Subject: Universal cylindrical grinding machine

Our customers are repair shops and toolrooms that regrind shafts, spindles and rollers, one at a time or a few alike. They want a universal cylindrical grinding machine that a turner can run by hand and eye, with nothing to program. We plan on 120 a year at a middle price.

Work is held between Morse 4 centres. It runs from 12 to 250 mm in diameter, up to 550 mm long and up to 80 kg. Tapers up to 10 degrees from the axis must be possible, and ground diameters should be round within 0.003 mm. The shops stock wheels of 355 x 50 x 127 mm, rated for 35 m/s, and use them down to 280 mm.

The traverse should run at any speed from 0.1 to 3.5 m/min and reverse by itself where the operator chooses. He must also be able to move it by hand. He must be able to set size to 0.02 mm on the diameter without guessing between marks. To change the work, the wheel should back off by at least 35 mm and return to the same size. With the splash door open, neither traverse nor approach may run under power.

The shops have 400 V three-phase current with neutral. Coolant, about 20 l/min, comes from their own floor tank, and its return hose fits a 1 1/2 inch pipe nipple. In work, all travel included, the machine may take 3.2 x 2.2 m of ordinary workshop floor, with no foundation. It arrives by forklift and may weigh 3 t.

We are a small machine-tool works with fitters who scrape by hand. At this volume we will not pay for press tools or moulds.

# The design

**What the work asks of the machine**

The wheel takes 3.75 kW. At 33.5 m/s that is 3750 / 33.5 = 112 N along the work's surface, and I allow 300 N pressing the work away. An 80 kg shaft puts 392 N on each centre. With the wheel beside the tailstock, that centre carries √((392 + 112)² + 300²) = 587 N. Its 60 degree point turns this into 587 x tan 30° = 340 N of axial push, which the tailstock must exceed.

The spindle must come within (280 + 12) / 2 = 146 mm of the centres for a worn wheel on thin work. It must stand at (355 + 250) / 2 = 303 mm for a new wheel on the largest.

**Moving the table past the wheel, or the wheel past the work**

A travelling wheelhead would shorten the machine, but motor, belts and spindle would all travel. I let the table travel instead. It needs 635 mm of stroke, from -265 to +370, and 2.88 m of floor. At full stroke its end covers still reach 5 mm past the bed's ends.

The bed is a ribbed iron box, 1600 mm long, with 22 mm walls and a rear wing for the wheelhead. A welded bed would save the pattern, but 120 castings a year repay it, and iron damps better. Table and wheel slide each run on one flat way and one 90 degree V. Two flats would need a gib with side play; the V locates by weight alone.

**Tapers without skewed centres**

Offsetting the tailstock would need 550 x tan 10° = 97 mm, and the centres would sit askew in the work. An upper table therefore swivels on a 40 mm pin, from -2 to +13 degrees, and carries workhead and tailstock in line. Wheelhead and workhead swivel as well, by ±30 and by -30 to +90 degrees.

**One pump for traverse and approach**

A servo and ball screw could drive the table, but the quick approach would need another drive. One 9 l/min pump at 15 bar serves both. The table cylinder has a 50 mm bore and 25 mm rods on both sides, so both directions run alike. Its 1473 mm² give 2200 N, against about 500 N of estimated friction. At 3.5 m/min it takes 5.2 l/min.

Two dogs throw a reversing lever; a pilot valve then shifts the main spool, with a throttle for the dwell at each end. The hand wheel moves the table 20 mm a turn. At 3.5 m/min it would spin at 175 rpm, so oil pressure slides its pinion out of mesh and a spring returns it.

**Backing off without losing size**

Winding the feed screw back 35 mm would take 17.5 turns of its hand wheel, and as many to return. Instead the whole screw rides on a piston with 40 mm of stroke, which comes forward against a solid stop. The screw has a 6 mm lead and is geared 30:90, so a hand wheel turn feeds 2 mm. The dial's 400 marks are 0.005 mm each, or 0.01 mm on the diameter. A 600 N gas spring pulls the slide back and takes up the backlash.

**Roundness: an oil film and a dead centre**

Preloaded ball bearings need no pump, but their running errors reach the work. The wheel spindle runs in two bronze sleeves, each with five pockets fed at 12 bar, with a 0.025 mm film. A pressure switch stops the wheel motor if the oil fails. The wheel then runs down without fed oil, as it does in a power cut. An accumulator to feed the sleeves meanwhile isn't in the model yet; it must be sized and added before release.

Belts step 1440 rpm up by 140:112 to 1800 rpm, or 33.5 m/s. At the motor's no-load 1500 rpm the wheel still makes only 34.9 m/s.

The work turns on two dead centres. A driver runs on its own bearings round the locked work spindle, so those bearings cannot spoil the roundness. One screw frees the spindle for live work.

**Door and coolant**

A normally open valve dumps the pump to the tank unless the door is locked. Table and approach then have no pressure, and the gas spring holds the wheel back. The wheel's steel guard is open towards the work, so backing off alone would leave a turning wheel beside the operator's hands. The door therefore stays locked until the wheel has run down. The guard relay counts this time from the moment the wheel's starter drops, and in full again whenever the supply returns. Its delay stands at the full 300 s until the run-down of a new wheel has been timed, and is then cut to that time and a quarter more. The cost is this wait each time the door is opened after grinding, to measure the work as well as to change it.

Coolant runs from a front gutter through the swivel table to the bed's trough, and out through the 1 1/2 inch nipple.

**Making 120 a year**

Bed, tables, slide, heads and apron housings are iron castings with 5 or 3 mm of stock on their machined faces; the ways are scraped. Sheet guards are laser cut and bent to an inner radius of one thickness, on standard tools. Shafts are turned from bar, and most sealing and bearing diameters are ground. Wheel spindle and feed screw are nitriding steel; valve discs, spool, quill and work spindle are case-hardened.

Motors, pump units, ball bearings, belts, centres, switchgear, lamp and the door's rail are bought.

**Order of assembly**

Level the bed and slide in the pump units. Fit table cylinder, apron gears and feed screw, then the rapid cylinder, wheel slide and valves. Lower the table and join its rod, then add the swivel table. The wheelhead, with its spindle, is built aside and lowered on; motor, wheel and belts follow. Workhead, tailstock, door, cabinet and pendant come last, before wiring, bleeding and a test grind.

**Check against the brief**

- Work size: met, with limits at the ends. There are 600 mm between the Morse 4 centres and 165 mm from their line to the table. With the wheel forward, the spindle ranges from 330 to 130 mm from the centres. The driver pin keeps the wheel off the first 26 mm or so at the driven end, or 46 mm with a worn wheel on thin work. Work over 84 mm needs a thinner end there for its carrier. At the other end, the tailstock's hood must be unscrewed for work over 120 mm, and for a worn wheel on thin work.
- 80 kg: met on force, with only 18% to spare. With its screw fully in, the tailstock spring gives at least 27 mm x 14.8 N/mm = 400 N against 340 N. For heavy work the tailstock is therefore bolted down with its quill pushed in 10 mm, which gives (27 + 10) x 14.8 = 548 N; the other 15 mm of quill stroke free the centre.
- Tapers: missed with a worn wheel; with larger ones, 10 degrees met in one direction only. Beyond 2 degrees the other way, the work is turned end for end. At 10 degrees the driven end also swings 64 mm away from the wheel, so thin tapers belong at the tailstock end. A wheel worn below about 335 mm cannot reach them there at 10 degrees, because the spindle's housing would touch the tailstock. Room for a 280 mm wheel, (335 - 280) / 2 = 27.5 mm more, would take a new tailstock and spindle housing. Will the buyer keep such tapers for larger wheels? Release waits for the answer. The model still has the tailstock and spindle housing without this room.
- Roundness: to be tested.
- Wheels: met, at no more than 34.9 m/s. There is one belt ratio, so a 280 mm wheel runs at only 26 m/s.
- Traverse: 3.5 m/min met by pump flow; smooth running at 0.1 m/min and the reversal points are to be tested. Hand traverse met.
- Size setting: met, 0.01 mm a mark.
- Operation: met, by hand wheels, levers, dogs, knobs and buttons, with nothing to program.
- Backing off: met, 40 mm. Return to size is to be tested.
- Door: met by the circuit; the interlocks are to be tested.
- Supply: met, 400 V with neutral.
- Coolant: nipple met; drainage at 20 l/min to be tested.
- Floor: met, 2.88 x 1.95 m with the door open and the table swivelled. Opening the cabinet needs another 0.7 m on the right. Seven levelling screws replace a foundation.
- Mass: met by estimate, 2.6 t. The bed has two fork notches, and straps hold the table in transit.
- Press tools and moulds: none needed.
- Price: not costed.

Besides the missing accumulator, two weak spots remain. About 1400 N of belt pull acts 118 mm outside the pulley-end bearing, whose partner is 227 mm away. That loads it with 1400 x 345 / 227 = 2.1 kN, which by estimate uses nearly half the film. What is left under belt and grinding load together must be calculated before release; if it is too thin, the pulley needs bearings of its own on the housing. And with the wheelhead turned 25 degrees clockwise, seen from above, the spindle stays 275 mm from the centres and misses thin work. Turned as far the other way, the wheel stands so far right that the table's stroke no longer brings the driven end to it. The 10 degrees of the brief are set on the upper table, with the wheelhead straight. Does the buyer also need such work with the wheelhead turned? That stays open; it would take more cross feed and table stroke.

design.py (build123d, millimetres) builds the pieces and their assembly, and ends with product, the parts list, where each made piece names the folder of its shop programs. Its other words: bodies: what moves as one, the first standing still; joins: how the copies of a body hold; joints: a tree, each at 0 in the pose drawn; stops: copies that meet at the end of a range; loops: pins that close a linkage; couples: gears, screws, belts and cables; followers: pushed along until they touch; springs: their two ends; cables: drawn only; order: each copy with the way it comes from, and how far; show: about six seconds of the product at work; along: threaded on before the wire is fixed; pushed: stays until it is moved on; in_place: wound, tied or threaded where it sits; carries: the load of its use; yearly: how many are made in a year; spec: the ratings, loads, sizes and flows of such a product; turn: leaves its place by turning; drives: what moves each axis; tools: tool points with their payload; harnesses: wires and cables with their ends, holds and runs, cut to length. Part 1 of 9:

FILE: design.py
"""Hydraulic universal cylindrical grinder, 320 x 600. x runs along the table, y to the rear from the bed's front face, z up from the floor."""

from math import acos, asin, atan2, cos, degrees, dist, hypot, pi, radians, sin, sqrt, tan

from build123d import *


CUT, KEEP = Mode.SUBTRACT, Mode.INTERSECT
STANDING = (Align.CENTER, Align.CENTER, Align.MIN)
SKETCH_PLANES = {"X": Plane.YZ, "Y": Plane.XZ, "Z": Plane.XY}
SIDES = {"+X": ((0, 1, 0), (1, 0, 0)), "-X": ((0, -1, 0), (-1, 0, 0)), "+Y": ((-1, 0, 0), (0, 1, 0)), "-Y": ((1, 0, 0), (0, -1, 0)),
         "+Z": ((1, 0, 0), (0, 0, 1)), "-Z": ((1, 0, 0), (0, 0, -1))}
CENTRE = [(0, 0)]


def span(size, at=0):
    return size if isinstance(size, (tuple, list)) else (at - size / 2, at + size / 2)


def length(ends):
    return abs(ends[1] - ends[0])


def mid(ends):
    return (ends[0] + ends[1]) / 2


def inset(ends, by):
    return span(ends)[0] + by, span(ends)[1] - by


def onward(start, long):
    return start, start + long


def polar(r, angle, at=(0, 0)):
    return at[0] + r * cos(radians(angle)), at[1] + r * sin(radians(angle))


def circle(d, count, start=0, at=(0, 0)):
    return [polar(d / 2, start + 360 * k / count, at) for k in range(count)]


def grid(us, vs):
    return [(u, v) for u in us for v in vs]


def direction(a, b):
    return degrees(atan2(b[1] - a[1], b[0] - a[0]))


def spot(axis, at, point):
    """A point from its place along an axis and its two other coordinates, in the order x, y, z."""
    k = "XYZ".index(axis)
    return (*point[:k], at, *point[k:2])


def on(side, at, points=CENTRE, frame=Pos(), turn=0):
    """Places on a face that looks to that side, with their z out of it."""
    return [frame * Plane(spot(side[1], at, point), *SIDES[side]).location * Rot(0, 0, turn) for point in points]


def seat(side, at, point=(0, 0), frame=Pos(), turn=0):
    return on(side, at, [point], frame, turn)[0]


def where(frame, *point):
    return tuple(round(v, 3) for v in (frame * Pos(*point)).position)


def outward(frame):
    return tuple(round(v, 4) for v in Plane(frame).z_dir)


def meshed(turn, teeth, at, mate_teeth, mate_at, near=0):
    """The turn of a gear whose teeth fall between those of the first."""
    line, pitch = direction(at, mate_at), 360 / mate_teeth
    exact = line + 180 + pitch / 2 + (line - turn) * teeth / mate_teeth
    return exact + pitch * round((near - exact) / pitch)


# Standards: ISO metric threads and clearance holes, ISO 228 pipe threads, DIN 6885 keys (width, height, depth in shaft and hub)
PITCH = {4: 0.7, 5: 0.8, 6: 1, 8: 1.25, 10: 1.5, 12: 1.75, 16: 2, 20: 2.5}
CLEAR = {4: 4.5, 5: 5.5, 6: 6.6, 8: 9, 10: 11, 12: 13.5, 16: 17.5}
COUNTERBORE = {5: 10, 6: 11, 8: 15, 10: 18}
G18, G14, G12, G1, G112 = 9.73, 13.16, 20.96, 33.25, 47.8
PIPE_THREADS = ((G18, 0.907), (G14, 1.337), (G12, 1.814), (G1, 2.309), (G112, 2.309))
CORE = {4: 3.3, 5: 4.2, 6: 5, 8: 6.8, 10: 8.5, 12: 10.2, 16: 14, 20: 17.5, G18: 8.8, G14: 11.8, G12: 19.1, G1: 30.9, G112: 45.5}
FLATS = {4: 7, 5: 8, 6: 10, 8: 13, 10: 16, 12: 18, 16: 24, 20: 30}
CAP_HEAD = {4: (7, 3), 5: (8.5, 4), 6: (10, 5), 8: (13, 6), 10: (16, 8), 12: (18, 10)}
HEX_HEAD = {6: 4, 8: 5.3, 10: 6.4, 12: 7.5, 16: 10, 20: 12.5}
NUT_H = {4: 3.2, 5: 4.7, 6: 5.2, 8: 6.8, 10: 8.4, 12: 10.8, 16: 14.8}
STUD_FLANGE = {5: 6.5, 6: 16, 8: 20}  # wide under an earth lug and under the gear plate
WASHER = {5: (5.3, 10, 1), 6: (6.4, 12, 1.6), 8: (8.4, 16, 1.6), 10: (10.5, 20, 2), 12: (13, 24, 2.5), 16: (17, 30, 3)}
KEY = {16: (5, 5, 3, 2.3), 22: (6, 6, 3.5, 2.8), 28: (8, 7, 4, 3.3), 60: (8, 7, 4, 3.3)}
TEE_SLOT = {10: (16, 10, 17), 14: (23, 14, 23)}  # DIN 650: head room, its roof and floor
TEE_NUT = {10: (15, 6, 12, 8), 14: (22, 8, 16, 12)}  # DIN 508: head, its height, whole height, thread
MODULE, BACKLASH, PLAY, PRESS = 1.5, 0.06, 0.04, 0.03
STOCK, DRAFT, MARK_W, MARK_DEPTH, SHEET = 5, 2, 1, 0.3, 2
BUSH_D, BUSH_OD, BUSH_L, BUSH_FLANGE = 20, 26, 25, 3
PIVOT_D, PIVOT_IN, PIVOT_OUT = 40, 18, 12
FITTING_OUT, ELBOW_UP = 24, 18
WHITE, DARK, BLACK, BLACKENED, ZINC, CHROME = "#dde0e7 paint", "#30333a paint", "#17181b paint", "blackened steel", "zinc steel", "chrome"
IRON, MILD, DC01, C45, FREE_CUTTING = "cast iron", "mild steel S235", "steel DC01", "steel C45", "free-cutting steel 11SMnPb30"
CASE_STEEL, NITRIDING_STEEL, BRONZE = "case-hardening steel 16MnCr5", "nitriding steel 41CrAlMo7", "bronze CuSn12"

BED_L, BED_D, BED_LIFT, BED_WALL, WAY_Z, DECK_T = 1600, 500, 3, 22, 810, 26
WING_X, WING_END, WING_FLOOR = (-120, 600), 1320, (58, 80)
FLAT_Y, FLAT_W, VEE_Y, VEE_W = 42, 60, 300, 60
FEED_X, FEED_Z, CROSS_WAY, CROSS_WAY_Y = 290, 610, 180, (352, WING_END)
CHANNEL_Y, CHANNEL_FLOOR, CYL_Y, CYL_Z = (85, 245), 642, 175, 687
TUBE_X, CAP_L, CAP_W, CAP_FOOT = (-562, 137), 40, 80, (124, 16)
CAP_X = (TUBE_X[0] - CAP_L / 2, TUBE_X[1] + CAP_L / 2)
CAP_SCREWS = grid(CAP_X, span(CAP_FOOT[0] - 22, CYL_Y))
WELL_X, WELL_FLOOR = span(200, FEED_X), 570
TROUGH, TROUGH_FLOOR, DRAIN = [(-700, 342), (55, 342), (55, 800), (-98, 800), (-98, 478), (-700, 478)], 730, (-400, 756)  # the table overhangs its front edge
RIBS_X, RIB_T = (-460, -190, 440), 18
JACK_X, JACK_Y, JACK_POCKET, JACK_SHELF = (-710, 0, 710), 70, (125, 112, 182), (45, 78)
JACK_LUGS = grid((-710, 710), [BED_D + 50]) + grid(inset(WING_X, -50), [WING_END - 100])
JACKS = grid(JACK_X, [JACK_Y]) + JACK_LUGS
FORK_X, FORK_NOTCH, PAD_SEAT = (-430, 435), (210, 50), 17
ROUND_COVERS, ROUND_COVER_D = [(-515, 268), (540, 285)], 100
ROUND_COVER_SCREWS = [point for at in ROUND_COVERS for point in circle(74, 2, 90, at)]
SQUARE_COVER_AT, SQUARE_COVER = (562, 168), (140, 130)
DATA_PLATE_AT, DATA_PLATE = (23, 327), (446, 178)
HATCH_AT, HATCH = (mid(WING_X), 300), (690, 490)
HATCH_SCREWS = grid(span(HATCH[0] - 30), (-200, 0, 200))
SQUARE_COVER_SCREWS, DATA_PLATE_SCREWS = (grid(inset(w, by), inset(h, by)) for (w, h), by in ((SQUARE_COVER, 13), (DATA_PLATE, 16)))
SQUARE_COVER_SEAT, DATA_PLATE_SEAT, HATCH_SEAT = seat("-Y", 0, SQUARE_COVER_AT), seat("-Y", 0, DATA_PLATE_AT), seat("+Y", WING_END, HATCH_AT)
FLANK_GROOVES, OIL_GROOVE_W, OIL_GROOVE_DEPTH, TABLE_GROOVES, CROSS_GROOVES = 36, 8, 2, (-360, 400), (685, 795)  # always under the table and the slide
WAY_OIL = grid([200], (FLAT_Y, *span(FLANK_GROOVES, VEE_Y))) + grid((FEED_X - CROSS_WAY, *span(FLANK_GROOVES, FEED_X + CROSS_WAY)), [720])
BEAM_Y, BEAM_Z, BEAM_PLATE, BEAM_PAD_X = (720, 1220), 720, (130, 140, 12), WING_X[1] + 12
BEAM_SCREWS = grid(span(96), span(106))
BEAM_SEATS = on("+X", BEAM_PAD_X, grid(BEAM_Y, [BEAM_Z]))
CONDUIT_IN, CONDUIT_OUT, WING_GLANDS, HOSE_HOLE = (400, 715), (400, 520), {16: grid((900, 960), [480]), 12: grid((1020, 840, 640), [480])}, (60, 620)
BED_EARTH = seat("+X", WING_X[1], (1080, 600))
SCREEN_X, SCREEN_Z = (-640, -200), (783, 1440)
SCREEN_SCREWS = grid((-610, -485, -355, -230), [796])
BELLOWS_Y = 356
BELLOWS_SCREWS = grid(span(160, FEED_X), [BELLOWS_Y + 22])

# Apron: three housings on the bed's front face
APRON_Z, APRON_H, APRON_D, APRON_WALL = 620, 328, 100, 12
TRAVERSE_BOX, VALVE_BOX, FEED_BOX = (-522, -164), (-163, 119), (120, 574)
APRON_SCREWS = {box: grid(inset(length(box), 17), inset(APRON_H, 16)) for box in (TRAVERSE_BOX, FEED_BOX)}
APRON_DOWELS = {box: [(side * (length(box) / 2 - 40), side * (12 - APRON_H / 2)) for side in (-1, 1)] for box in APRON_SCREWS}
TRAVERSE_SEAT, VALVE_SEAT, FEED_SEAT = on("-Y", 0, [(mid(box), APRON_Z) for box in (TRAVERSE_BOX, VALVE_BOX, FEED_BOX)])
VALVE_MOUNTS, VALVE_WINDOW = grid(span(220), span(256)), (-141, 48)

# Hand traverse, 20 a turn: 20:80, then a pinion, an idler and the rack
TRAVERSE_AXIS, HAND_TEETH, LAY_TEETH, PINION_TEETH, IDLER_TEETH = (-340, 648), 20, 80, 17, 50
LAY_AXIS = (TRAVERSE_AXIS[0] + 45, TRAVERSE_AXIS[1] + 60)
WAY_GAP, RACK_W, GEAR_WALL_Y, RELEASE_HOLE = 2, 20, 90, (-220, 640)
RACK_LINE = WAY_Z + WAY_GAP - RACK_W + MODULE
IDLER_Z = RACK_LINE - MODULE * IDLER_TEETH / 2
IDLER_AXIS = (LAY_AXIS[0] + sqrt((MODULE * (PINION_TEETH + IDLER_TEETH) / 2) ** 2 - (IDLER_Z - LAY_AXIS[1]) ** 2), IDLER_Z)

# Infeed, 2 a turn: 30:90 to a left-hand Tr36x6 screw
FEED_TEETH, SCREW_TEETH, SCREW_D, SCREW_LEAD = 30, 90, 36, 6
FEED_AXIS, SCREW_AXIS = (FEED_X, FEED_Z), (FEED_X, FEED_Z + MODULE * (FEED_TEETH + SCREW_TEETH) / 2)
RAPID_SCREW_CIRCLE, RAPID_PILOT, GAS_AXIS, GAS_SCREW_CIRCLE, GAS_SPRING_L = 94, 50, (FEED_X + 72, 765), 38, 290
BED_PADS = [  # the side that each faces, and its spans with the stock
    ("-Y", (TRAVERSE_BOX[0] - 6, FEED_BOX[1] + 6), (-STOCK, 10), span(APRON_H + 12, APRON_Z)),
    ("+Y", span(220, FEED_X), (WING_END - 10, WING_END + STOCK), (630, 800)),
    *[("+X", (WING_X[1] - 10, BEAM_PAD_X + STOCK), span(BEAM_PLATE[0] + 10, y), span(BEAM_PLATE[1] + 10, BEAM_Z)) for y in BEAM_Y],
    *[("+Z", span(CAP_L + 20, x), span(CAP_FOOT[0] + 6, CYL_Y), (CHANNEL_FLOOR - 5, CYL_Z - CAP_W / 2 + STOCK)) for x in CAP_X]]

# Power units in the wing: tank width, length and height
POWER_UNIT, OIL_UNIT = (390, 640, 280), (160, 420, 200)
POWER_UNIT_SEAT, OIL_UNIT_SEAT = Pos(335, 1270, WING_FLOOR[1]), Pos(35, 1270, WING_FLOOR[1])
UNIT_SCREWS = grid(span(110), [0])
POWER_PORTS, OIL_PORTS = grid((-160, -125, -90), [-610]), grid((-50, 0, 50), [-60])
DUMP_PORT = (120, -450)
DUMP_SEAT = POWER_UNIT_SEAT * Pos(*DUMP_PORT, POWER_UNIT[2])

# Table cylinder
CYL_BORE, CYL_OD, ROD_D, CAP_SPIGOT, CYL_AXIS = 50, 60, 25, 12, (CYL_Y, CYL_Z)
SEAL_W, SEAL_DEPTH, ROD_SEALS, CAP_PORT = 3.4, 2.1, (24, 33), 12  # grooves for 2.5 O-rings
LEAD_IN = (2.6, 3.6)  # 20 degrees: on the diameter, and along it
TABLE_X, TABLE_TRAVEL, PISTON_X, TAIL_ROD_L = (-750, 684), (-265, 370), (-285, -245), 735  # the covers overlap the bed at both ends of the stroke
PISTON_ROD_L, ROD_STUD, ROD_END, BRACKET_T = TABLE_X[1] - PISTON_X[1], 19, 42, 20
TIE_RODS, TIE_ROD_L = grid(span(60), span(60)), 800
CAP_SEATS = [seat(side, x, CYL_AXIS) for side, x in zip(("-X", "+X"), TUBE_X)]

# Hand wheels and their shafts, measured out from the bed's face
CARRIER_Z, CARRIER_SPIGOT, CARRIER_SCREWS = (80, 135), 60, circle(80, 3, 90)
HUB_Z, HUB_D, HUB_L, HUB_BORE, HUB_KEY = CARRIER_Z[1] + BUSH_FLANGE + 0.2, 60, 50, 16, (28, 158)
WHEEL_OD, RIM_D, RIM_SEAT, RIM_Z, SPOKE_W, SPOKE_Z, DISC_Z, HANDLE_AT = 300, 26, 256, 47, 42, (36, 50), 22, (0, -108)
TRAVERSE_DISC, FEED_DISC, WHEEL_STOCK = 150, 180, 3
HAND_FACE, LAY_FACE, LAY_PIN, PINION_FACE, RELEASE = (14, 46), (32, 44), 25, (-107, -GEAR_WALL_Y - BUSH_FLANGE), 16
IDLER_FACE, LAY_END, LAY_PILOT, RACK_Y, RACK_TEETH = (-107, -94), 40, (6, 9), 113, (-85, 63)
RACK_SCREWS, GREASE_PLUG_AT = grid(range(-350, 281, 126), [RACK_W / 2]), (-211, 524)
IDLER_TURN = 90 + 180 / IDLER_TEETH
LAY_TURN = meshed(IDLER_TURN, IDLER_TEETH, IDLER_AXIS, PINION_TEETH, LAY_AXIS)
LAY_SEAT, IDLER_SEAT, RACK_SEAT = seat("-Y", 0, LAY_AXIS, turn=LAY_TURN), seat("-Y", 0, IDLER_AXIS, turn=IDLER_TURN), seat("-Y", RACK_Y, (IDLER_AXIS[0], RACK_LINE))
HAND_SEAT = seat("-Y", 0, TRAVERSE_AXIS, turn=meshed(LAY_TURN, LAY_TEETH, LAY_AXIS, HAND_TEETH, TRAVERSE_AXIS, -15))

# Feed wheel, its slip dial of 0.005 a division, and the dead stop that swings into the way of the dial's pin
FEED_TURN, DIAL_D, DIAL_Z, DIAL_CLIP, DIAL_KNOB_AT = -24, 250, (APRON_D + 4, 156), (3, 5.2), (0, 75)
DIAL_TICKS, TICK_L, TICK_W, DIAL_WEB = 400, (6, 11), 0.5, (HUB_Z + DIAL_CLIP[1], HUB_Z + DISC_Z - 0.2)
STOP_AT, STOP_OUT, APRON_TOP = (FEED_X + 70, FEED_Z - 20), 70, APRON_Z + APRON_H / 2
DIAL_PIN_AT, STOP_SEAT, STOP_REST = (0, dist(STOP_AT, FEED_AXIS)), Pos(STOP_AT[0], -STOP_OUT, APRON_TOP), (30, 7)
DIAL_INDEX = [[(FEED_X - mid(FEED_BOX), FEED_Z - APRON_Z + r, APRON_D) for r in onward(DIAL_D / 2 + 1, 12)]]
FEED_SHAFT_SEAT = seat("-Y", 0, FEED_AXIS, turn=FEED_TURN)

# Feed screw and rapid cylinder along y. The screw rides on the rapid piston
RAPID, INFEED, FEED_FACE, SCREW_FACE, GEAR_HUB = 40, (-10, 190), (508, 572), (550, 570), (35, 14)
NUT_Y, NUT_D, NUT_FLANGE, NUT_SCREWS, NUT_BRACKET = (868, 948), 56, (90, 12), circle(74, 4, 45), ((-90, 50), 60)
BRACKET_Y = onward(NUT_Y[0] + NUT_FLANGE[1], NUT_BRACKET[1])
BRACKET_SCREWS = grid(span(70), inset(BRACKET_Y, 14))
SCREW_THREAD, THRUST_Y, THRUST_BEARING = (NUT_Y[0] - INFEED[1], NUT_Y[1] - INFEED[0] - 6), onward(NUT_Y[1] - INFEED[0], 48), (25, 52, 15)
THRUST_PAIR = onward(THRUST_Y[0] + 6, 2 * THRUST_BEARING[2])
GUIDE_AT, GUIDE_L, RAPID_BORE, RAPID_OD, RAPID_FLOOR, RAPID_PISTON_L, RAPID_CAP_T = (74, 0), 340, 63, 120, WING_END + 30, 22, 24
RAPID_END = RAPID_FLOOR + RAPID + RAPID_PISTON_L + CAP_SPIGOT
CUSHION_D, CUSHION_L, CUSHION_PLAY = 33, 8, 0.1  # the piston's spigot shuts the outlet, and slows it to about 3 mm/s
RAPID_ROD_Y, RAPID_PORT = (THRUST_Y[1] + BRACKET_T, RAPID_FLOOR + RAPID - CUSHION_L), (0, 14)
SENSOR_AT, RAPID_SEAT, GAS_SEAT = (0, -14), seat("+Y", 0, SCREW_AXIS), seat("+Y", WING_END, GAS_AXIS)
SCREW_SEAT = RAPID_SEAT * Rot(0, 0, 180 - meshed(FEED_TURN, FEED_TEETH, FEED_AXIS, SCREW_TEETH, SCREW_AXIS, 90))

# Wheel slide, about the wheelhead's pivot on its top
SLIDE_SEAT, SLIDE_W, SLIDE_Y, SLIDE_T, SLIDE_RELIEF = Pos(FEED_X, 800, 870), 480, (-180, 240), 58, (240, 20)
HEAD_FLANGE, HEAD_FLAT, HEAD_CLAMP_R, HEAD_SWIVEL = (440, 25), -195, 195, 30
HEAD_CLAMPS, SLIDE_COVER_SCREWS = circle(2 * HEAD_CLAMP_R, 2), grid((-210, -70, 70, 210), [SLIDE_Y[1] - 9])
HEAD_SCALE = [[(*polar(HEAD_FLANGE[0] / 2 + r, angle), 0) for r in (1, 8 if angle % 5 else 13)] for angle in range(-HEAD_SWIVEL, HEAD_SWIVEL + 1)]
BELLOWS_L = SLIDE_SEAT.position.Y + SLIDE_Y[0] - BELLOWS_Y - SHEET

# Valve block. Disc valves turn on lapped seats
VALVE_BLOCK, VALVE_Z, VALVE_PLATE_T, DISC_SEAT, PORT_D, GROOVE_DEPTH = (250, 280), (20, 76), 10, 60, 5, 4
VALVE_FRONT, STEM_D, STEM_END, STEM_PIN, STEM_STOP_R = VALVE_Z[1] + VALVE_PLATE_T, 16, 120, 91, 42
OPERATING_AT, PILOT_AT, THROTTLES = (-75, 90), (45, 90), grid((-78, 0, 78), [-50])  # left dwell, table speed, right dwell
DISC_D, PORT_R, THROTTLE_D, THROTTLE_R, OPERATING_THROW, OPERATING_LEAN, PILOT_THROW = 60, 21, 30, 9.5, 60, 9, 15
SPOOL_D, SPOOL_AT, SPOOL_L, SPOOL_STROKE, SPOOL_PITCH, SPOOL_LAND, SPOOL_END_PORT = 16, (10, 48), 124, 7, 16, 10, 72
# Pilot oil enters one end of the spool by a check valve. The other end empties through its fast port until the table stands, then through its own dwell throttle
FAST_PORTS, CHECK_PORTS, CHECK_SUNK = grid(span(116), SPOOL_AT[:1]), grid(span(176), SPOOL_AT[:1]), 5
RAPID_BACK, RAPID_ON, TRAVERSE_ON, BYPASS_LEFT, BYPASS_RIGHT, TO_TANK = (polar(PORT_R, angle, OPERATING_AT) for angle in (75, 135, 165, 285, 315, 45))
PILOT_LEFT, PILOT_RIGHT, PILOT_TANK = (polar(PORT_R, angle, PILOT_AT) for angle in (90 + PILOT_THROW, 90 - PILOT_THROW, 270))
SPOOL_PORTS = grid((-SPOOL_END_PORT, *range(-2 * SPOOL_PITCH, 3 * SPOOL_PITCH, SPOOL_PITCH), SPOOL_END_PORT), SPOOL_AT[:1])
THROTTLE_PORTS = [polar(THROTTLE_R, angle, at) for at, angle in zip(THROTTLES, (90, 270, 90))]
PIPES = {"pump": OPERATING_AT, "rapid back": (-66, 118), "rapid on": (-95, 111), "release": (-104, 60), "left": (-45, 50), "right": (-10, 62), "tank": (-30, 105), "exhaust": THROTTLE_PORTS[1]}
VALVE_PORTS = [OPERATING_AT, RAPID_BACK, RAPID_ON, TRAVERSE_ON, BYPASS_LEFT, BYPASS_RIGHT, TO_TANK, PILOT_AT, PILOT_LEFT, PILOT_RIGHT, PILOT_TANK, *THROTTLES, *THROTTLE_PORTS]
VALVE_GROOVES = [
    [RAPID_BACK, PIPES["rapid back"]], [RAPID_ON, PIPES["rapid on"]], [SPOOL_PORTS[3], THROTTLES[1]],
    [TRAVERSE_ON, (-104, 86), (-104, 28), (-50, 28), SPOOL_PORTS[1], (-32, -80), (32, -80), (32, 77), PILOT_AT],
    [BYPASS_LEFT, PIPES["left"], (-16, 26), SPOOL_PORTS[2]], [BYPASS_RIGHT, PIPES["right"], (16, 36), SPOOL_PORTS[4]],
    [PILOT_TANK, (58, 82), (58, 92), (50, 100), (-20, 100), PIPES["tank"], TO_TANK],
    [PILOT_LEFT, (40, 122), (95, 122), (112, 105), (112, -95), (-78, -95), THROTTLES[0]], [THROTTLE_PORTS[0], SPOOL_PORTS[0]],
    [CHECK_PORTS[0], (-94, -50), THROTTLES[0], (-62, -50), FAST_PORTS[0]], [THROTTLES[2], (62, -50), FAST_PORTS[1]], [(100, SPOOL_AT[0]), CHECK_PORTS[1]],
    [PILOT_RIGHT, (90, 110), (100, 100), (100, -50), THROTTLES[2]], [THROTTLE_PORTS[2], SPOOL_PORTS[6]]]
VALVE_SCREWS, VALVE_PILLARS = [(-15, 122), (-75, 45), (70, 45), (-49, -25), (49, -25), (0, -115)], grid(span(258), span(300))
VALVE_PLATE, FACE_SEAL_DEPTH = (274, 316), 1.9
FACE_SEALS = [(DISC_D + 7.5, at) for at in (OPERATING_AT, PILOT_AT)] + [(THROTTLE_D + 7.5, at) for at in THROTTLES]  # an O-ring round each bore
DETENT_Z, DETENT_BALL, DETENT_LIFT, HOME_SENSOR_AT = 67, 5, 1, polar(52, 0, OPERATING_AT)  # the lever catches at rest, plunge and traverse
STEM_STOPS = [polar(STEM_STOP_R, angle, at) for at, swing in ((OPERATING_AT, (0, OPERATING_THROW)), (PILOT_AT, 2 * PILOT_THROW)) for angle in inset(swing, -degrees(asin(5.5 / STEM_STOP_R)))]
KNOB_Z, KNOB_D, KNOB_SCREW, STRIKER_R, STRIKER_D = (APRON_D + 2, 128), 44, 114, 93, 28
OPERATING_SEAT, PILOT_SEAT = on("+Z", 0, [OPERATING_AT, PILOT_AT], VALVE_SEAT)
OPERATING_TILT, OPERATING_L, DETENT_SEAT = 15, 62, seat("+Y", DISC_D / 2, (0, DETENT_Z), OPERATING_SEAT)  # the lever leans out, for the fingers
OPERATING_SOCKET = Pos(0, 0, KNOB_SCREW - 2) * Rot(OPERATING_TILT - 90, 0, 0) * Pos(0, 0, 25)
OPERATING_HUB_SEAT = OPERATING_SEAT * Rot(0, 0, OPERATING_LEAN)

# Table and swivel table, about the pivot between them
TABLE_W, TABLE_T, TABLE_L = 350, 68, length(TABLE_X)
TABLE_TOP = WAY_Z + WAY_GAP + TABLE_T
TABLE_SEAT = Pos(mid(TABLE_X), TABLE_W / 2, TABLE_TOP)
TO_TABLE, TABLE_WAYS = TABLE_SEAT.inverse(), (span(TABLE_W), FLAT_Y - TABLE_W / 2, VEE_Y - TABLE_W / 2, -TABLE_T)
ROD_BRACKET_W, ROD_BRACKET_SCREWS = 90, grid(span(56, CYL_Y), (828, 858))
RUNNEL, SPOUTS, DRIP_GROOVE = ((-500, 660), (129, 165), (-46, 0)), grid((-400, -345), [852]), (170, 173)  # the table's own gutter
WAY_COVERS, WAY_COVER_H, COVER_BAR_D, COVER_BAR_L = (425, 386), 65, 25, 340
COVER_BARS = grid(inset((0, TABLE_W), 40), [TABLE_TOP - SHEET - COVER_BAR_D / 2])
DOG_SLOT, DOG_Z, DOG_ENTRY, DOGS_X, DOG_W, DOG_T = (-702, 544), 844, 24, (-428, 247), 36, 26
DOG_SCREW = (-28, APRON_Z + PILOT_AT[1] + STRIKER_R)
DOG_TRAVEL, DOG_SET = ((-147, 438), (-211, 290)), (120, 60)  # slid inward, a dog ends by pushing the reversing lever against its stop
STRAPS, STRAP_W, STRAP_T = [((-654, 744), (-622, DOG_Z)), ((655, 748), (655, 826))], 44, 5
SWIVEL_W, SWIVEL_T, SWIVEL_R, LIP_R, LIP_T, SWIVEL, HEAD_SLOT_Y = 250, 45, 675, 690, 20, (-2, 13), 115
TOE_SEATS, TOE_H = [Rot(0, 0, mid(SWIVEL) + turn) * Pos(LIP_R + 9, 0) for turn in (0, 180)], 36
TABLE_SCALE = [[(*polar(LIP_R + r, k / 2 - 10), 0) for r in (1, 8 if k % 2 else 13)] for k in range(2 * SWIVEL[0], 2 * SWIVEL[1] + 1)]
TABLE_INDEX = [[(*polar(LIP_R - r, -10), LIP_T) for r in (1, 12)]]
ADJUSTER, ADJUSTER_NUT, ADJUSTER_SLOT = (643, -38), (36, 30, 54), grid((633, 648), [-105])
ADJUSTER_TRAVEL = tuple(ADJUSTER[0] * tan(radians(angle)) + ADJUSTER_SLOT[0][1] * (1 / cos(radians(angle)) - 1) for angle in SWIVEL)
ADJUSTER_POCKET = (span(ADJUSTER_NUT[0] + 0.2, ADJUSTER[0]), inset(tuple(ADJUSTER_SLOT[0][1] + y for y in ADJUSTER_TRAVEL), -ADJUSTER_NUT[1] / 2), (-ADJUSTER_NUT[2] - 2.1, 0))
ADJUSTER_SEAT, ADJUSTER_SCREWS = seat("-Y", -TABLE_W / 2, ADJUSTER, TABLE_SEAT), grid(span(44), [28])
GAUGE_SEAT, GAUGE_POST, GAUGE_REACH = Pos(659, 12, TABLE_TOP), (46, 20, 56), 62

CENTRE_Z, BARREL_X, BARREL, BODY_X, BODY_REAR, DECK_Z, HEAD_WALL = 1090, (-205, 110), 150, (-135, 110), 215, 210, 20
SPINDLE_AXIS, MOTOR_BASE_T, MOTOR_H = (-240, CENTRE_Z - SLIDE_SEAT.position.Z), 20, 112
MOTOR_AXIS, MOTOR_SHOULDER = (50, DECK_Z + MOTOR_BASE_T + MOTOR_H), 135  # IEC 112M: feet 190 x 140, 70 from the shoulder, shaft 28 x 60
MOTOR_FEET, MOTOR_SLOTS = grid(onward(MOTOR_SHOULDER - 70, -140), span(190, MOTOR_AXIS[0])), grid(inset(BODY_X, 22), span(280, MOTOR_AXIS[0]))
MOTOR_D, MOTOR_SHIFT, SHUTTER_SCREWS = 196, 28, grid([BODY_X[1] - 18], span(190, MOTOR_AXIS[0]))  # the slots give and take 2.5% of the belts' length
SPINDLE_SEAT, MOTOR_SEAT = on("+X", 0, [SPINDLE_AXIS, MOTOR_AXIS], SLIDE_SEAT)
SLEEVE_SEATS = [seat(side, x, SPINDLE_AXIS) for side, x in zip(("-X", "+X"), BARREL_X)]
JOURNAL_D, SLEEVE_D, SLEEVE_L, SLEEVE_FLANGE, SLEEVE_SCREWS = 60, 100, 100, (132, 12), circle(116, 4, 45)
OIL_POCKETS, OIL_POCKET_D, OIL_POCKET_Z, CAP_T, COLLAR = circle(22, 5, 90), 40, (-84, -4), (20, 34), (76, 12)
OIL_FILM, OIL_GROOVE_D, JET, JET_BORE = 0.025, 95, (5, 5), 0.3  # with ISO VG 2 oil a jet and the lands of its pocket each drop half of the 12 bar
JET_SEATS = [Rot(0, 0, direction((0, 0), at)) * seat("+X", OIL_GROOVE_D / 2, (0, mid(OIL_POCKET_Z))) for at in OIL_POCKETS]
HEAD_OIL, HEAD_DRAIN = grid(inset(BARREL_X, -mid(OIL_POCKET_Z)), SPINDLE_AXIS[:1]), (0, HEAD_FLANGE[1] + 25)
TAPER_D, WHEEL_TAPER, PULLEY_TAPER, SPINDLE_THREAD, SPINDLE_NUT_H = 55, (-246, -316), (160, 210), (30, 1.5), 20  # tapers 1:5
WHEEL, WHEEL_X, WHEEL_FLANGE, WHEEL_SCREWS, PULLER_THREAD = (355, 127), span(50, -FEED_X), (200, 20), circle(100, 6), (56, 2)  # ISO 603-1 wheel
HUB_NOSE, WEIGHT_CIRCLE, WEIGHT = (76, WHEEL_TAPER[1] - 26), 156, (20, 15, 10)
GUARD_R, GUARD_T, GUARD_ARC, GUARD_BACK = 200, 4, (-70, 150), BARREL_X[0] - SLEEVE_FLANGE[1] - CAP_T[0]
GUARD_X, GUARD_BOSSES, COCK_AT = (-355, GUARD_BACK - GUARD_T), [polar(GUARD_R + 8, angle) for angle in (-45, 35, 115)], polar(GUARD_R + 35, 138)
PULLEYS, BELT_X, SPZ = (116, 144), (172, 184, 196), (9.7, 8, 11)  # 112 and 140 at the datum: 1800 rpm, 33.5 m/s; top width, belt height, groove depth
BELT_GUARD, BELT_GUARD_X, BELT_PILLARS = [(150, 130), (150, 437), (-45, 437), (-315, 285), (-315, 130)], (119, 250), grid((-60, 115), [165])
HEAD_PADS = [(side, onward(x - 10 * way, (10 + STOCK) * way)[::way], span(BARREL - 6, SPINDLE_AXIS[0]), span(BARREL - 6, SPINDLE_AXIS[1])) for side, x, way in zip(("-X", "+X"), BARREL_X, (-1, 1))]
HEAD_PADS += [("+Z", inset(BODY_X, 3), (-125, BODY_REAR - 3), (DECK_Z - 10, DECK_Z + STOCK))]
HEAD_INDEX = [[(HEAD_FLANGE[0] / 2 - r, 0, HEAD_FLANGE[1]) for r in (1, 8)]]

# Workhead, about its axis over its pivot. The spindle is locked and the driver turns round its dead centre; for live work
CENTRE_Y, MT4_D, MT4_TAPER, MT4_L, CENTRE_OUT = 200, 31.267, 19.254, 102.5, 57.5  # Morse 4 to DIN 228, centres to DIN 806
WORK_SEAT, TAIL_SEAT = Pos(-570, CENTRE_Y, CENTRE_Z), Pos(290, CENTRE_Y, CENTRE_Z)
SOLE, SLOT_Y, WORK_AXIS, TAIL_AXIS = TABLE_TOP + SWIVEL_T - CENTRE_Z, HEAD_SLOT_Y - CENTRE_Y, seat("+X", 0, frame=WORK_SEAT), seat("+X", 0, frame=TAIL_SEAT)
FOOT_Y, FOOT_TOP, WORK_BASE_L, WORK_FLANGE_D, WORK_BARREL, WORK_SWIVEL = (-125, 100), SOLE + 40, 290, 200, (150, 140), (-30, 90)
WORK_BOLTS, WORK_PINS, WORK_TOES = grid(span(240), [SLOT_Y]), grid(span(196), [SLOT_Y]), [Rot(0, 0, turn) * Pos(WORK_FLANGE_D / 2 + 9, 0, FOOT_TOP) for turn in (90, 270)]
WORK_SCALE = [[(*polar(WORK_FLANGE_D / 2 + r, angle - 30), FOOT_TOP) for r in (1, 8 if angle % 10 else 13)] for angle in range(WORK_SWIVEL[0], WORK_SWIVEL[1] + 1, 2)]
WORK_STOP_R, CLIP_SEAT, CLIP_EYE = 70, Pos(124, 60, FOOT_TOP), (14, 4.3)
WORK_FACE, WORK_PLATE_T, WORK_BEARING, WORK_COLLAR, WORK_NOSE = WORK_BARREL[0] / 2, 10, (60, 95, 18), (100, 85), 112
DRIVER_BEARING, DRIVER_PAIR, DRIVER_D, DRIVER_X, WORK_PULLEY_X = (50, 65, 7), (90, 104), 124, (104, 114), (86, 104)
WORK_SCREWS, DRIVER_SCREWS, DRIVER_PIN_AT, COUPLING_AT = grid(span(116), (-52, 58)), circle(90, 3, 30), (0, 50), (41, 0)
SPINDLE_LOCK, SPINDLE_LOCK_L, UNLOCKED = seat("-Y", -WORK_BARREL[1] / 2), 35, 10440
SERVO_AT, SERVO_SCREWS, WORK_PULLEYS = (0, 148), circle(145, 4, 45), (120, 40)  # 130 servo
RIBS = [mid(WORK_PULLEY_X) + 2.34 * (k - 2.5) for k in range(6)]  # ribbed belt 6PJ
SERVO_PLATE, SERVO_SHIFT, SERVO_CLAMPS, SERVO_PULLEY_X = (160, 130, 20), 12, grid(span(136), span(44)), (72, 106)  # the slots give and take 2% of the belt's length
SERVO_SEAT = seat("+X", WORK_FACE - SERVO_PLATE[2], SERVO_AT, WORK_SEAT)
DRIVER_GUARD, DRIVER_GUARD_DEPTH, DRIVER_PILLARS = (160, (-78, 205)), 30, grid(span(120), [92])
WORK_COVER, WORK_COVER_X = [(80, -68), (80, 192), (35, 280), (-80, 280), (-80, -68)], (WORK_BARREL[0] / 2 + 10, 150)  # seen from the left
WORK_COVER_SEAM = (WORK_COVER[-1][0], 250)
COVER_STAYS, WING_SCREWS = [(0, 245), (-66, 20)], grid((-128, -88), [SOLE + 20])

# Tailstock, about its axis at its front face. It is slim toward the wheelhead
TAIL_L, TAIL_Y, TAIL_TOP, TAIL_TRAVEL, TAIL_BOLTS, TAIL_PINS = 230, (-60, 36), 32, (-600, 30), grid((25, 205), [SLOT_Y]), grid((60, 170), [SLOT_Y])
QUILL_D, QUILL_X, QUILL_STROKE, QUILL_PIN_X, QUILL_SPRING, QUILL_GAPS, CAP_THREAD = 45, (-33, 165), 25, 75, (100, 215), (-8, 3), (48, 1.5)
QUILL_RACK, QUILL_FACE = (134, MODULE - QUILL_D / 2), (-14, 6)
SPRING_THREAD, SPRING_CAP_END = (30, 1.5), TAIL_L + 12  # screwed home the spring gives 400 to 770 N; 17 out, 150 to 520 for slender work
LEVER_AT, LEVER_RISE, LEVER_L, LEVER_Z = (QUILL_RACK[0], QUILL_RACK[1] - MODULE * PINION_TEETH / 2), 10, 205, TAIL_TOP + 16
PINION_TURN, LEVER_SOCKET = 90 - 3.5 * 360 / PINION_TEETH, Pos(0, 0, LEVER_Z) * Rot(0, 90 - LEVER_RISE, 0) * Pos(0, 0, 24)
TAIL_PLATE_SCREWS, OIL_CUP_AT, HOOD_SCREWS, DIAMOND_AT = grid((90, 215), (-45, 27)), (182, 0), grid([40], (0, 70)), (16, -36)  # the diamond drags at 12 degrees

# Gutter, splash panel and door
GUTTER_X, GUTTER_Y, GUTTER_Z, GUTTER_T = (-664, 612), (-27, (TABLE_W - SWIVEL_W) / 2), (885, 941), 3
PANEL_X, PANEL_Y, PANEL_Z, BRACKETS_X, BRACKET_W = (-645, 590), -80, (943, 1107), range(-580, 492, 357), 56
GUTTER_SCREWS, BRACKET_BOLTS, PANEL_BOLTS = grid(range(-620, 581, 300), [908]), grid(BRACKETS_X, [912]), grid(BRACKETS_X, [-52])
GUTTER_SPARE_HOLES = grid((-507, -74, -21, 402, 443), [905]) + grid((-46, 337), [899])  # for further splash guards
GUTTER_DRAINS, GUTTER_DRAIN_D = grid((-270, -210, -150, -90), [899]), 16  # through the swivel table to the table's gutter, at every taper
DOOR_X, DOOR_Y, DOOR_Z, DOOR_KNEE, DOOR_LEAN, DOOR_TRAVEL = (-637, 110), GUTTER_Y[0] - 32, (985, 1460), 1182, 10, 520
DOOR_FACE = Pos(0, DOOR_Y, DOOR_KNEE) * Rot(90 - DOOR_LEAN, 0, 0)
WINDOW_SEAT, WINDOW, WINDOW_R, SURROUND_W, BAR_PITCH, BAR_W, PANE_T = DOOR_FACE * Pos(-261, 139), (500, 140), 50, 22, (50, 48), 8, 6
PANE_STUDS, HANDLE_SEAT, HANDLE_SCREWS = grid((-255, 0, 255), span(180)), DOOR_FACE * Pos(55, 139), grid([0], span(120))
RAIL_Z, BLOCK_L, BLOCKS_X, BUFFER_D = 1012, 77, (-580, -470), 15  # size 20 profile rail
RAIL_SCREWS, BLOCK_SCREWS = grid(range(-595, 66, 132), [RAIL_Z]), grid(span(36), span(32))
BUFFERS = grid((BLOCKS_X[0] - (BLOCK_L + BUFFER_D) / 2, BLOCKS_X[1] + (BLOCK_L + BUFFER_D) / 2 + DOOR_TRAVEL), [RAIL_Z])
DOOR_BAR, DOOR_RIB = (20, 40), (6, 30)  # a welded frame behind the sheet
RAIL_Y, BLOCKS_Y = onward(DOOR_Y + SHEET + DOOR_BAR[0], 17.5), GUTTER_Y[0] + DOOR_BAR[0]
BLOCK_SEATS, LOCK_SEAT, LOCK_SCREWS = on("-Y", BLOCKS_Y, grid(BLOCKS_X, [RAIL_Z])), seat("-Y", BLOCKS_Y, (-515, 1062)), grid(span(110), [0])
DOOR_CARRIER_X, DOOR_CARRIER_T, CARRIER_BOLTS, TONGUE_SCREWS = (-630, -420), 10, grid((-595, -540, -490, -435), [GUTTER_Y[1] + 11]), grid([-618], span(22, 1062))
REAR_GUARD_X, REAR_GUARD_TOP, REAR_GUARD_SCREWS = (-780, -530), 1078, grid((-725, -555), [850])
CONDUIT_TOP, CONDUIT_BOLTS = (-660, 400, 1145), grid([-635], (380, 420))

# Cabinet on two beams. Its door
CABINET_X, CABINET_Y, CABINET_Z, RETURN, LID_DEPTH = (780, 1155), (610, 1610), (760, 1630), 28, 20
BEAM, POST_AT, POST_D, POST_FOOT_T, SOCKET_TUBE = (60, 80, 4), (1000, 510), 76.1, 8, (88.9, 6, 100)  # the fully swivelled table stays 30 from the post
BEAM_L, ARM_Y = CABINET_X[1] - 10 - BEAM_PAD_X - BEAM_PLATE[2], (POST_AT[1] - 50, BEAM_Y[0] - BEAM[0] / 2)
CABINET_BOLTS, BEAM_SLEEVE, LID_X = grid((835, 1105), BEAM_Y), (9, 14), CABINET_X[1] + SHEET + LID_DEPTH
HINGE_AT, HINGES_Z, LATCHES = (CABINET_X[1] + SHEET, CABINET_Y[1] + 8), (910, 1480), grid([CABINET_Y[0] + 52], (950, 1440))
GEAR_X, GEAR_PLATE, GEAR_PLATE_T = CABINET_X[0] + 25, ((670, 1550), (900, 1580)), 3
GEAR_SEAT, GEAR_STUDS = seat("+X", GEAR_X), grid(*[inset(ends, 18) for ends in GEAR_PLATE])
RAILS_Y, RAILS_Z, DUCT_Z, EARTH_BAR_AT, DRIVE_AT = (700, 1340), (1190, 1490), 1370, (1080, 960), (1450, 1300)  # EN 60715 rails 35 x 7.5
ISOLATOR_Y, MASTER_Y, STARTERS_Y, TERMINALS_Y = 740, 800, range(860, 1101, 60), 1240
CONTROL_Y = dict(zip(("Socket breaker", "Supply breaker", "Lamp supply", "Control supply", "Stop relay", "Guard relay"), (740, 800, 860, 920, 1040, 1100)))
EARTH_BAR_SCREWS, DRIVE_SCREWS = grid(span(400), [0]), grid([0], span(200))
GEAR_SCREWS = grid(inset(RAILS_Y, 8), (*RAILS_Z, DUCT_Z))
FLOOR_GLANDS = {25: [(875, 775)], 16: grid([875], (920, 980)), 12: grid([875], (1110, 1160, 1280)) + grid([930], (1060, 1120)), 50: [(1075, 910)]}
MOTOR_GLAND, PENDANT_GLANDS = (1220, 840), ((1061, 572), (1115, 1120))
SOCKETS, SOCKET_SCREWS = [seat("-Y", CABINET_Y[0], (883, 1130)), seat("+Y", CABINET_Y[1], (945, 880))], circle(76, 2, 45)  # for service, and for the coolant pump
HANDLE_PLATE_SCREWS = grid(span(48, ISOLATOR_Y), RAILS_Z[:1])
TRAY_X, TRAY_Y, TRAY_Z, TRAY_SCREWS, PULLER_AT = (1065, 1350), (480, CABINET_Y[0]), (1035, 1077), grid((1081, 1133), [1059]), (1195, 545)

# Pendant and lamp
PENDANT_X, PENDANT_Y, PENDANT_Z, VISOR, VISOR_RISE = (889, 1093), (420, 600), (1268, 1568), (50, 1470), 4
HOOD_LIP, HOOD_REACH = 14, (-length(PENDANT_Y) - VISOR[0], 0)
HOOD_SEAT, BUTTON_SEAT = Pos(0, PENDANT_Y[1], PENDANT_Z[1]) * Rot(-VISOR_RISE, 0, 0), seat("-Y", PENDANT_Y[0], (mid(PENDANT_X), mid(PENDANT_Z) + 2))
BUTTONS, BUTTON_PLATE, BUTTON_OPENING, BUTTON_SCREWS = grid((-60, 0, 60), (105, 35, -35, -105)), (196, 292), (164, 256), grid(span(180), (-138, 0, 138))  # IEC 60947 holes of 30.5
COLLAR_SCREWS, POST_TOP = circle(112, 4, 0, POST_AT), PENDANT_Z[0] - POST_FOOT_T
POST_SCREWS_Z, SOCKET_SEAM = inset((POST_TOP - SOCKET_TUBE[2], POST_TOP), 22), span(1.5, -42)
EARTH_STUDS = [seat("-Y", CABINET_Y[1] - SHEET, (1065, 1000)), seat("-X", LID_X - SHEET, (1480, 1000)), seat("-Y", PENDANT_Y[1] - SHEET, (945, 1330)),
               seat("-Y", CABINET_Y[1] - SHEET, (1065, 900))]
LAMP_SEAT, LAMP_SCREWS = Pos(827, 662, CABINET_Z[1]), circle(56, 4, 45)
LAMP_JOINTS, LAMP_TILT = [(827, 1708), (508, 1837), (258, 1590)], 22
LAMP_SEATS = [seat("-Y", LAMP_SEAT.position.Y, at, turn=turn) for at, turn in zip(LAMP_JOINTS, (*map(direction, LAMP_JOINTS, LAMP_JOINTS[1:]), 180 + LAMP_TILT))]


# Features. Each works on the part that is being built; a size is a width about the origin or a span (from, to).


def outline(points):
    """A sketch through corners (u, v) or (u, v, radius)."""
    with BuildSketch(mode=Mode.PRIVATE) as sketch:
        Polygon(*[point[:2] for point in points], align=None)
        for u, v, *r in points:
            if any(r):
                fillet(sketch.vertices().sort_by_distance((u, v, 0))[0], r[0])
    return sketch.sketch


def corners(u, v, r=0):
    (u0, u1), (v0, v1) = span(u), span(v)
    return [(u0, v0, r), (u1, v0, r), (u1, v1, r), (u0, v1, r)]


def pull(sketch, ends, axis="Z", mode=Mode.ADD):
    start, way = min(span(ends)), spot(axis, 1, (0, 0))
    extrude(Pos(spot(axis, start, (0, 0))) * (SKETCH_PLANES[axis] * sketch), length(span(ends)), dir=way, mode=mode)


def prism(points, ends, axis="Z", mode=Mode.ADD):
    pull(outline(points), ends, axis, mode)


def block(x, y, z, mode=Mode.ADD, r=0, axis="Z"):
    """r rounds the edges along the axis."""
    sizes = {"X": x, "Y": y, "Z": z}
    ends = sizes.pop(axis)
    prism(corners(*sizes.values(), r), ends, axis, mode)


def rod(d, ends, points=CENTRE, axis="Z", mode=Mode.ADD):
    with Locations(*on("+" + axis, min(span(ends)), points)):
        Cylinder(d / 2, length(span(ends)), align=STANDING, mode=mode)


def bore(d, ends, points=CENTRE, axis="Z"):
    rod(d, ends, points, axis, CUT)


def slots(wide, lines, ends, axis="Z", mode=CUT):
    with BuildSketch(mode=Mode.PRIVATE) as sketch:
        for a, b in lines:
            with Locations((Vector(a) + Vector(b)) / 2):
                SlotCenterToCenter(dist(a, b), wide, direction(a, b))
    pull(sketch.sketch, ends, axis, mode)

def arc_slots(wide, r, angles, ends):
    with BuildSketch(mode=Mode.PRIVATE) as sketch:
        for first, last in angles:
            SlotArc(Edge.make_circle(r, start_angle=first, end_angle=last), wide)
    pull(sketch.sketch, ends, mode=CUT)


def hexagon(flats, ends, mode=Mode.ADD):
    prism(circle(flats / cos(radians(30)), 6), ends, mode=mode)


def turned(profile, mode=Mode.ADD, places=(Pos(),)):
    """A closed profile of (diameter, z) or (diameter, z, radius), revolved about the z of each place."""
    body = revolve(Plane.XZ * outline([(d / 2, *rest) for d, *rest in profile]), Axis.Z, mode=Mode.PRIVATE)
    with Locations(*places):
        add(body, mode=mode)


def stepped(start, *steps, hole=0, edge=0.5):
    """A shaft along z: each step is a diameter and where it ends. Both ends are chamfered."""
    starts = [start] + [z for _, z in steps]
    profile = [(d, z) for (d, end), begin in zip(steps, starts) for z in (begin, end)]
    (first, _), (last, end) = profile[0], profile[-1]
    turned([(hole, start), (first - 2 * edge, start), (first, start + edge), *profile[1:-1], (last, end - edge), (last - 2 * edge, end), (hole, end)])


def ring(inner, outer, ends, mode=Mode.ADD, places=(Pos(),)):
    turned(corners((inner, outer), ends), mode, places)


def drilled(d, depth, places):
    turned([(0, 0), (d, 0), (d, -depth), (0, -depth - 0.3 * d)], CUT, places)


def tapped(d, depth, places):
    core, deep = CORE[d], depth + 3 * (PITCH | dict(PIPE_THREADS))[d]
    turned([(0, 0), (d, 0), (d, -depth), (core, -depth), (core, -deep), (0, -deep - 0.3 * core)], CUT, places)


def counterbored(m, sunk, depth, places):
    turned([(0, 0), (COUNTERBORE[m], 0), (COUNTERBORE[m], -sunk), (CLEAR[m], -sunk), (CLEAR[m], -depth), (0, -depth)], CUT, places)


def drafted(x, y, ends, r):
    """A block that narrows from its first end to its second."""
    less = length(ends) * tan(radians(DRAFT))
    loft([Pos(0, 0, z) * outline(corners(inset(x, by), inset(y, by), r)).face() for z, by in zip(ends, (0, less))], ruled=True)


def machined(pads):
    """Takes the stock off cast pads."""
    for side, *spans in pads:
        k = "XYZ".index(side[1])
        spans[k] = onward(spans[k][1], -STOCK) if side[0] == "+" else onward(spans[k][0], STOCK)
        block(*spans, CUT)


def folded(points, ends, axis="X", t=SHEET):
    """Sheet with one face along the points and its thickness on their left, bent to an inner radius of one thickness."""
    ways = [(Vector(b) - Vector(a)).normalized() for a, b in zip(points, points[1:])]
    near, far = [], []
    for point, before, after in zip(points, ways[:1] + ways, ways + ways[-1:]):
        turn, other = before.cross(after).Z, Vector(point) + Vector(0, 0, t).cross(before + after) / (1 + before.dot(after))
        radii = (0, 0) if abs(turn) < 1e-9 else (2 * t, t) if turn > 0 else (t, 2 * t)
        near.append((*point, radii[0]))
        far.append((other.X, other.Y, radii[1]))
    prism(near + far[::-1], ends, axis)


def pan(x, y, high, t=SHEET):
    """A sheet on z = 0 with four sides folded up and its corners relieved."""
    for (a, b), ends, axis in ((span(y), x, "X"), (span(x), y, "Y")):
        folded([(a, high), (a, 0), (b, 0), (b, high)], inset(ends, 2 * t), axis, t)


def gear(teeth, ends):
    """20 degree involute teeth, the first on +x."""
    pitch_r = MODULE * teeth / 2
    base, root, tip = pitch_r * cos(radians(20)), pitch_r - 1.25 * MODULE, pitch_r + MODULE
    unwound = lambda r: tan(acos(base / r)) - acos(base / r)
    half = lambda r: degrees((pi * MODULE / 2 - BACKLASH) / (2 * pitch_r) + unwound(pitch_r) - unwound(max(r, base)))
    flank = lambda k, side: [polar(r, 360 * (k % teeth) / teeth + side * half(r)) for r in (root, max(base, root), pitch_r, tip)]
    edges = []
    for k in range(teeth):
        rise, fall = flank(k, -1), flank(k, 1)
        edges += [Edge.make_three_point_arc(*side[1:]) for side in (rise, fall)] + [Edge.make_line(*side[:2]) for side in (rise, fall) if base > root]
        edges += [Edge.make_line(rise[3], fall[3]), Edge.make_three_point_arc(fall[0], polar(root, 360 * (k + 0.5) / teeth), flank(k + 1, -1)[0])]
    with BuildSketch(mode=Mode.PRIVATE) as wheel:
        make_face(edges)
    pull(wheel.sketch, ends)


def rack_teeth(numbers, at=(0, 0)):
    """The outline of a rack along x that points to -y, counted from the tooth whose pitch point is at."""
    half = lambda deep: pi * MODULE / 4 + BACKLASH / 2 - deep * tan(radians(20))
    gap = [(side * half(deep), deep) for side, deep in ((-1, -MODULE), (-1, 1.25 * MODULE), (1, 1.25 * MODULE), (1, -MODULE))]
    return [(at[0] + (k + 0.5) * pi * MODULE + u, at[1] + v) for k in range(*numbers) for u, v in gap]


def keyseat(d, long, z):
    slots(KEY[d][0], [[(0, end) for end in span(long - KEY[d][0], z)]], (d / 2 - KEY[d][2], d), "Y")


def keyway(d, ends):
    block(KEY[d][0], (0, d / 2 + KEY[d][3]), ends, CUT)


def tee_slot(size):
    """Its section as (across, depth)."""
    wide, roof, floor = TEE_SLOT[size]
    half = [(size / 2, -1), (size / 2, roof), (wide / 2, roof), (wide / 2, floor)]
    return half + [(-across, deep) for across, deep in half[::-1]]


def engraved(marks):
    slots(MARK_W, [(a[:2], b[:2]) for a, b in marks], onward(marks[0][0][2], -MARK_DEPTH))


def belt_outline(a, d, b, other_d):
    lean = degrees(acos((d - other_d) / 2 / dist(a, b)))
    line = direction(a, b)
    with BuildSketch(mode=Mode.PRIVATE) as sketch:
        with BuildLine():
            first = ThreePointArc(*[polar(d / 2, line + angle, a) for angle in (lean, 180, -lean)])
            second = ThreePointArc(*[polar(other_d / 2, line + angle, b) for angle in (-lean, 0, lean)])
            Line(first @ 1, second @ 0)
            Line(second @ 1, first @ 0)
        make_face()
    return sketch.sketch


# Standard parts


def make_cap_screw(m, long):
    with BuildPart() as part:
        stepped(-long, (m, 0), (CAP_HEAD[m][0], m))
        hexagon(CAP_HEAD[m][1], (m / 2, m), CUT)
    return part.part


def make_button_screw(m, long):
    with BuildPart() as part:
        wide = {4: 7.6, 5: 9.5, 6: 10.5, 8: 14}[m]
        turned([(0, -long), (m, -long), (m, 0), (wide, 0), (wide, 0.1 * m), (0.7 * wide, 0.55 * m, 0.5 * m), (0, 0.55 * m)])
        hexagon(0.625 * m, (0.2 * m, m), CUT)
    return part.part


def make_hex_screw(m, long):
    with BuildPart() as part:
        rod(m, (-long, 0))
        hexagon(FLATS[m], (0, HEX_HEAD[m]))
    return part.part


def make_set_screw(m, long):
    with BuildPart() as part:
        stepped(-long, (m, 0), edge=0.6)
        hexagon(m / 2, (-m / 2, 0), CUT)
    return part.part


def make_nut(m):
    with BuildPart() as part:
        hexagon(FLATS[m], (0, NUT_H[m]))
        bore(m, (0, m))
    return part.part


def make_thin_nut(m):
    with BuildPart() as part:
        hexagon(FLATS[m], (0, m / 2))
        bore(m, (0, m))
    return part.part


def make_washer(m):
    with BuildPart() as part:
        ring(*WASHER[m][:2], (0, WASHER[m][2]))
    return part.part


def make_dowel(d, long):
    with BuildPart() as part:
        stepped(0, (d, long))
    return part.part


def make_weld_stud(m, long):
    with BuildPart() as part:
        rod(STUD_FLANGE[m], (-0.02, 0.8))
        rod(m, (0, long))
    return part.part


def make_pillar(m, long):
    with BuildPart() as part:
        hexagon(FLATS[m], (0, long))
        rod(m, (-1.5 * m, 0))
        bore(m, (long - 2 * m, long))
    return part.part


def make_key(d, long):
    with BuildPart() as part:
        slots(KEY[d][0], [[(0, end) for end in span(long - KEY[d][0])]], onward(d / 2 - KEY[d][2], KEY[d][1]), "Y", Mode.ADD)
    return part.part


def make_o_ring(d, cord):
    with BuildPart() as part:
        Torus((d + cord) / 2, cord / 2)
    return part.part


def make_inner_ring(d, outer, wide):
    with BuildPart() as part:
        ring(d, d + 0.32 * (outer - d), (0, wide))
    return part.part


def make_outer_ring(d, outer, wide):
    with BuildPart() as part:
        land = outer - 0.32 * (outer - d)
        turned([(outer, 0), (outer, wide), (land, wide), (land, wide - 0.3), *[(d + 0.32 * (outer - d) + 0.06, z) for z in (wide - 0.3, 0.3)], (land, 0.3), (land, 0)])
    return part.part


def make_slotted_nut(d, outer, high):
    with BuildPart() as part:
        ring(d, outer, (0, high))
        with PolarLocations(outer / 2, 4):
            Box(4, 5, high, align=STANDING, mode=CUT)
    return part.part


def make_lock_nut(d, flats):
    with BuildPart() as part:
        hexagon(flats, (0, 5))
        bore(d, (0, 5))
    return part.part
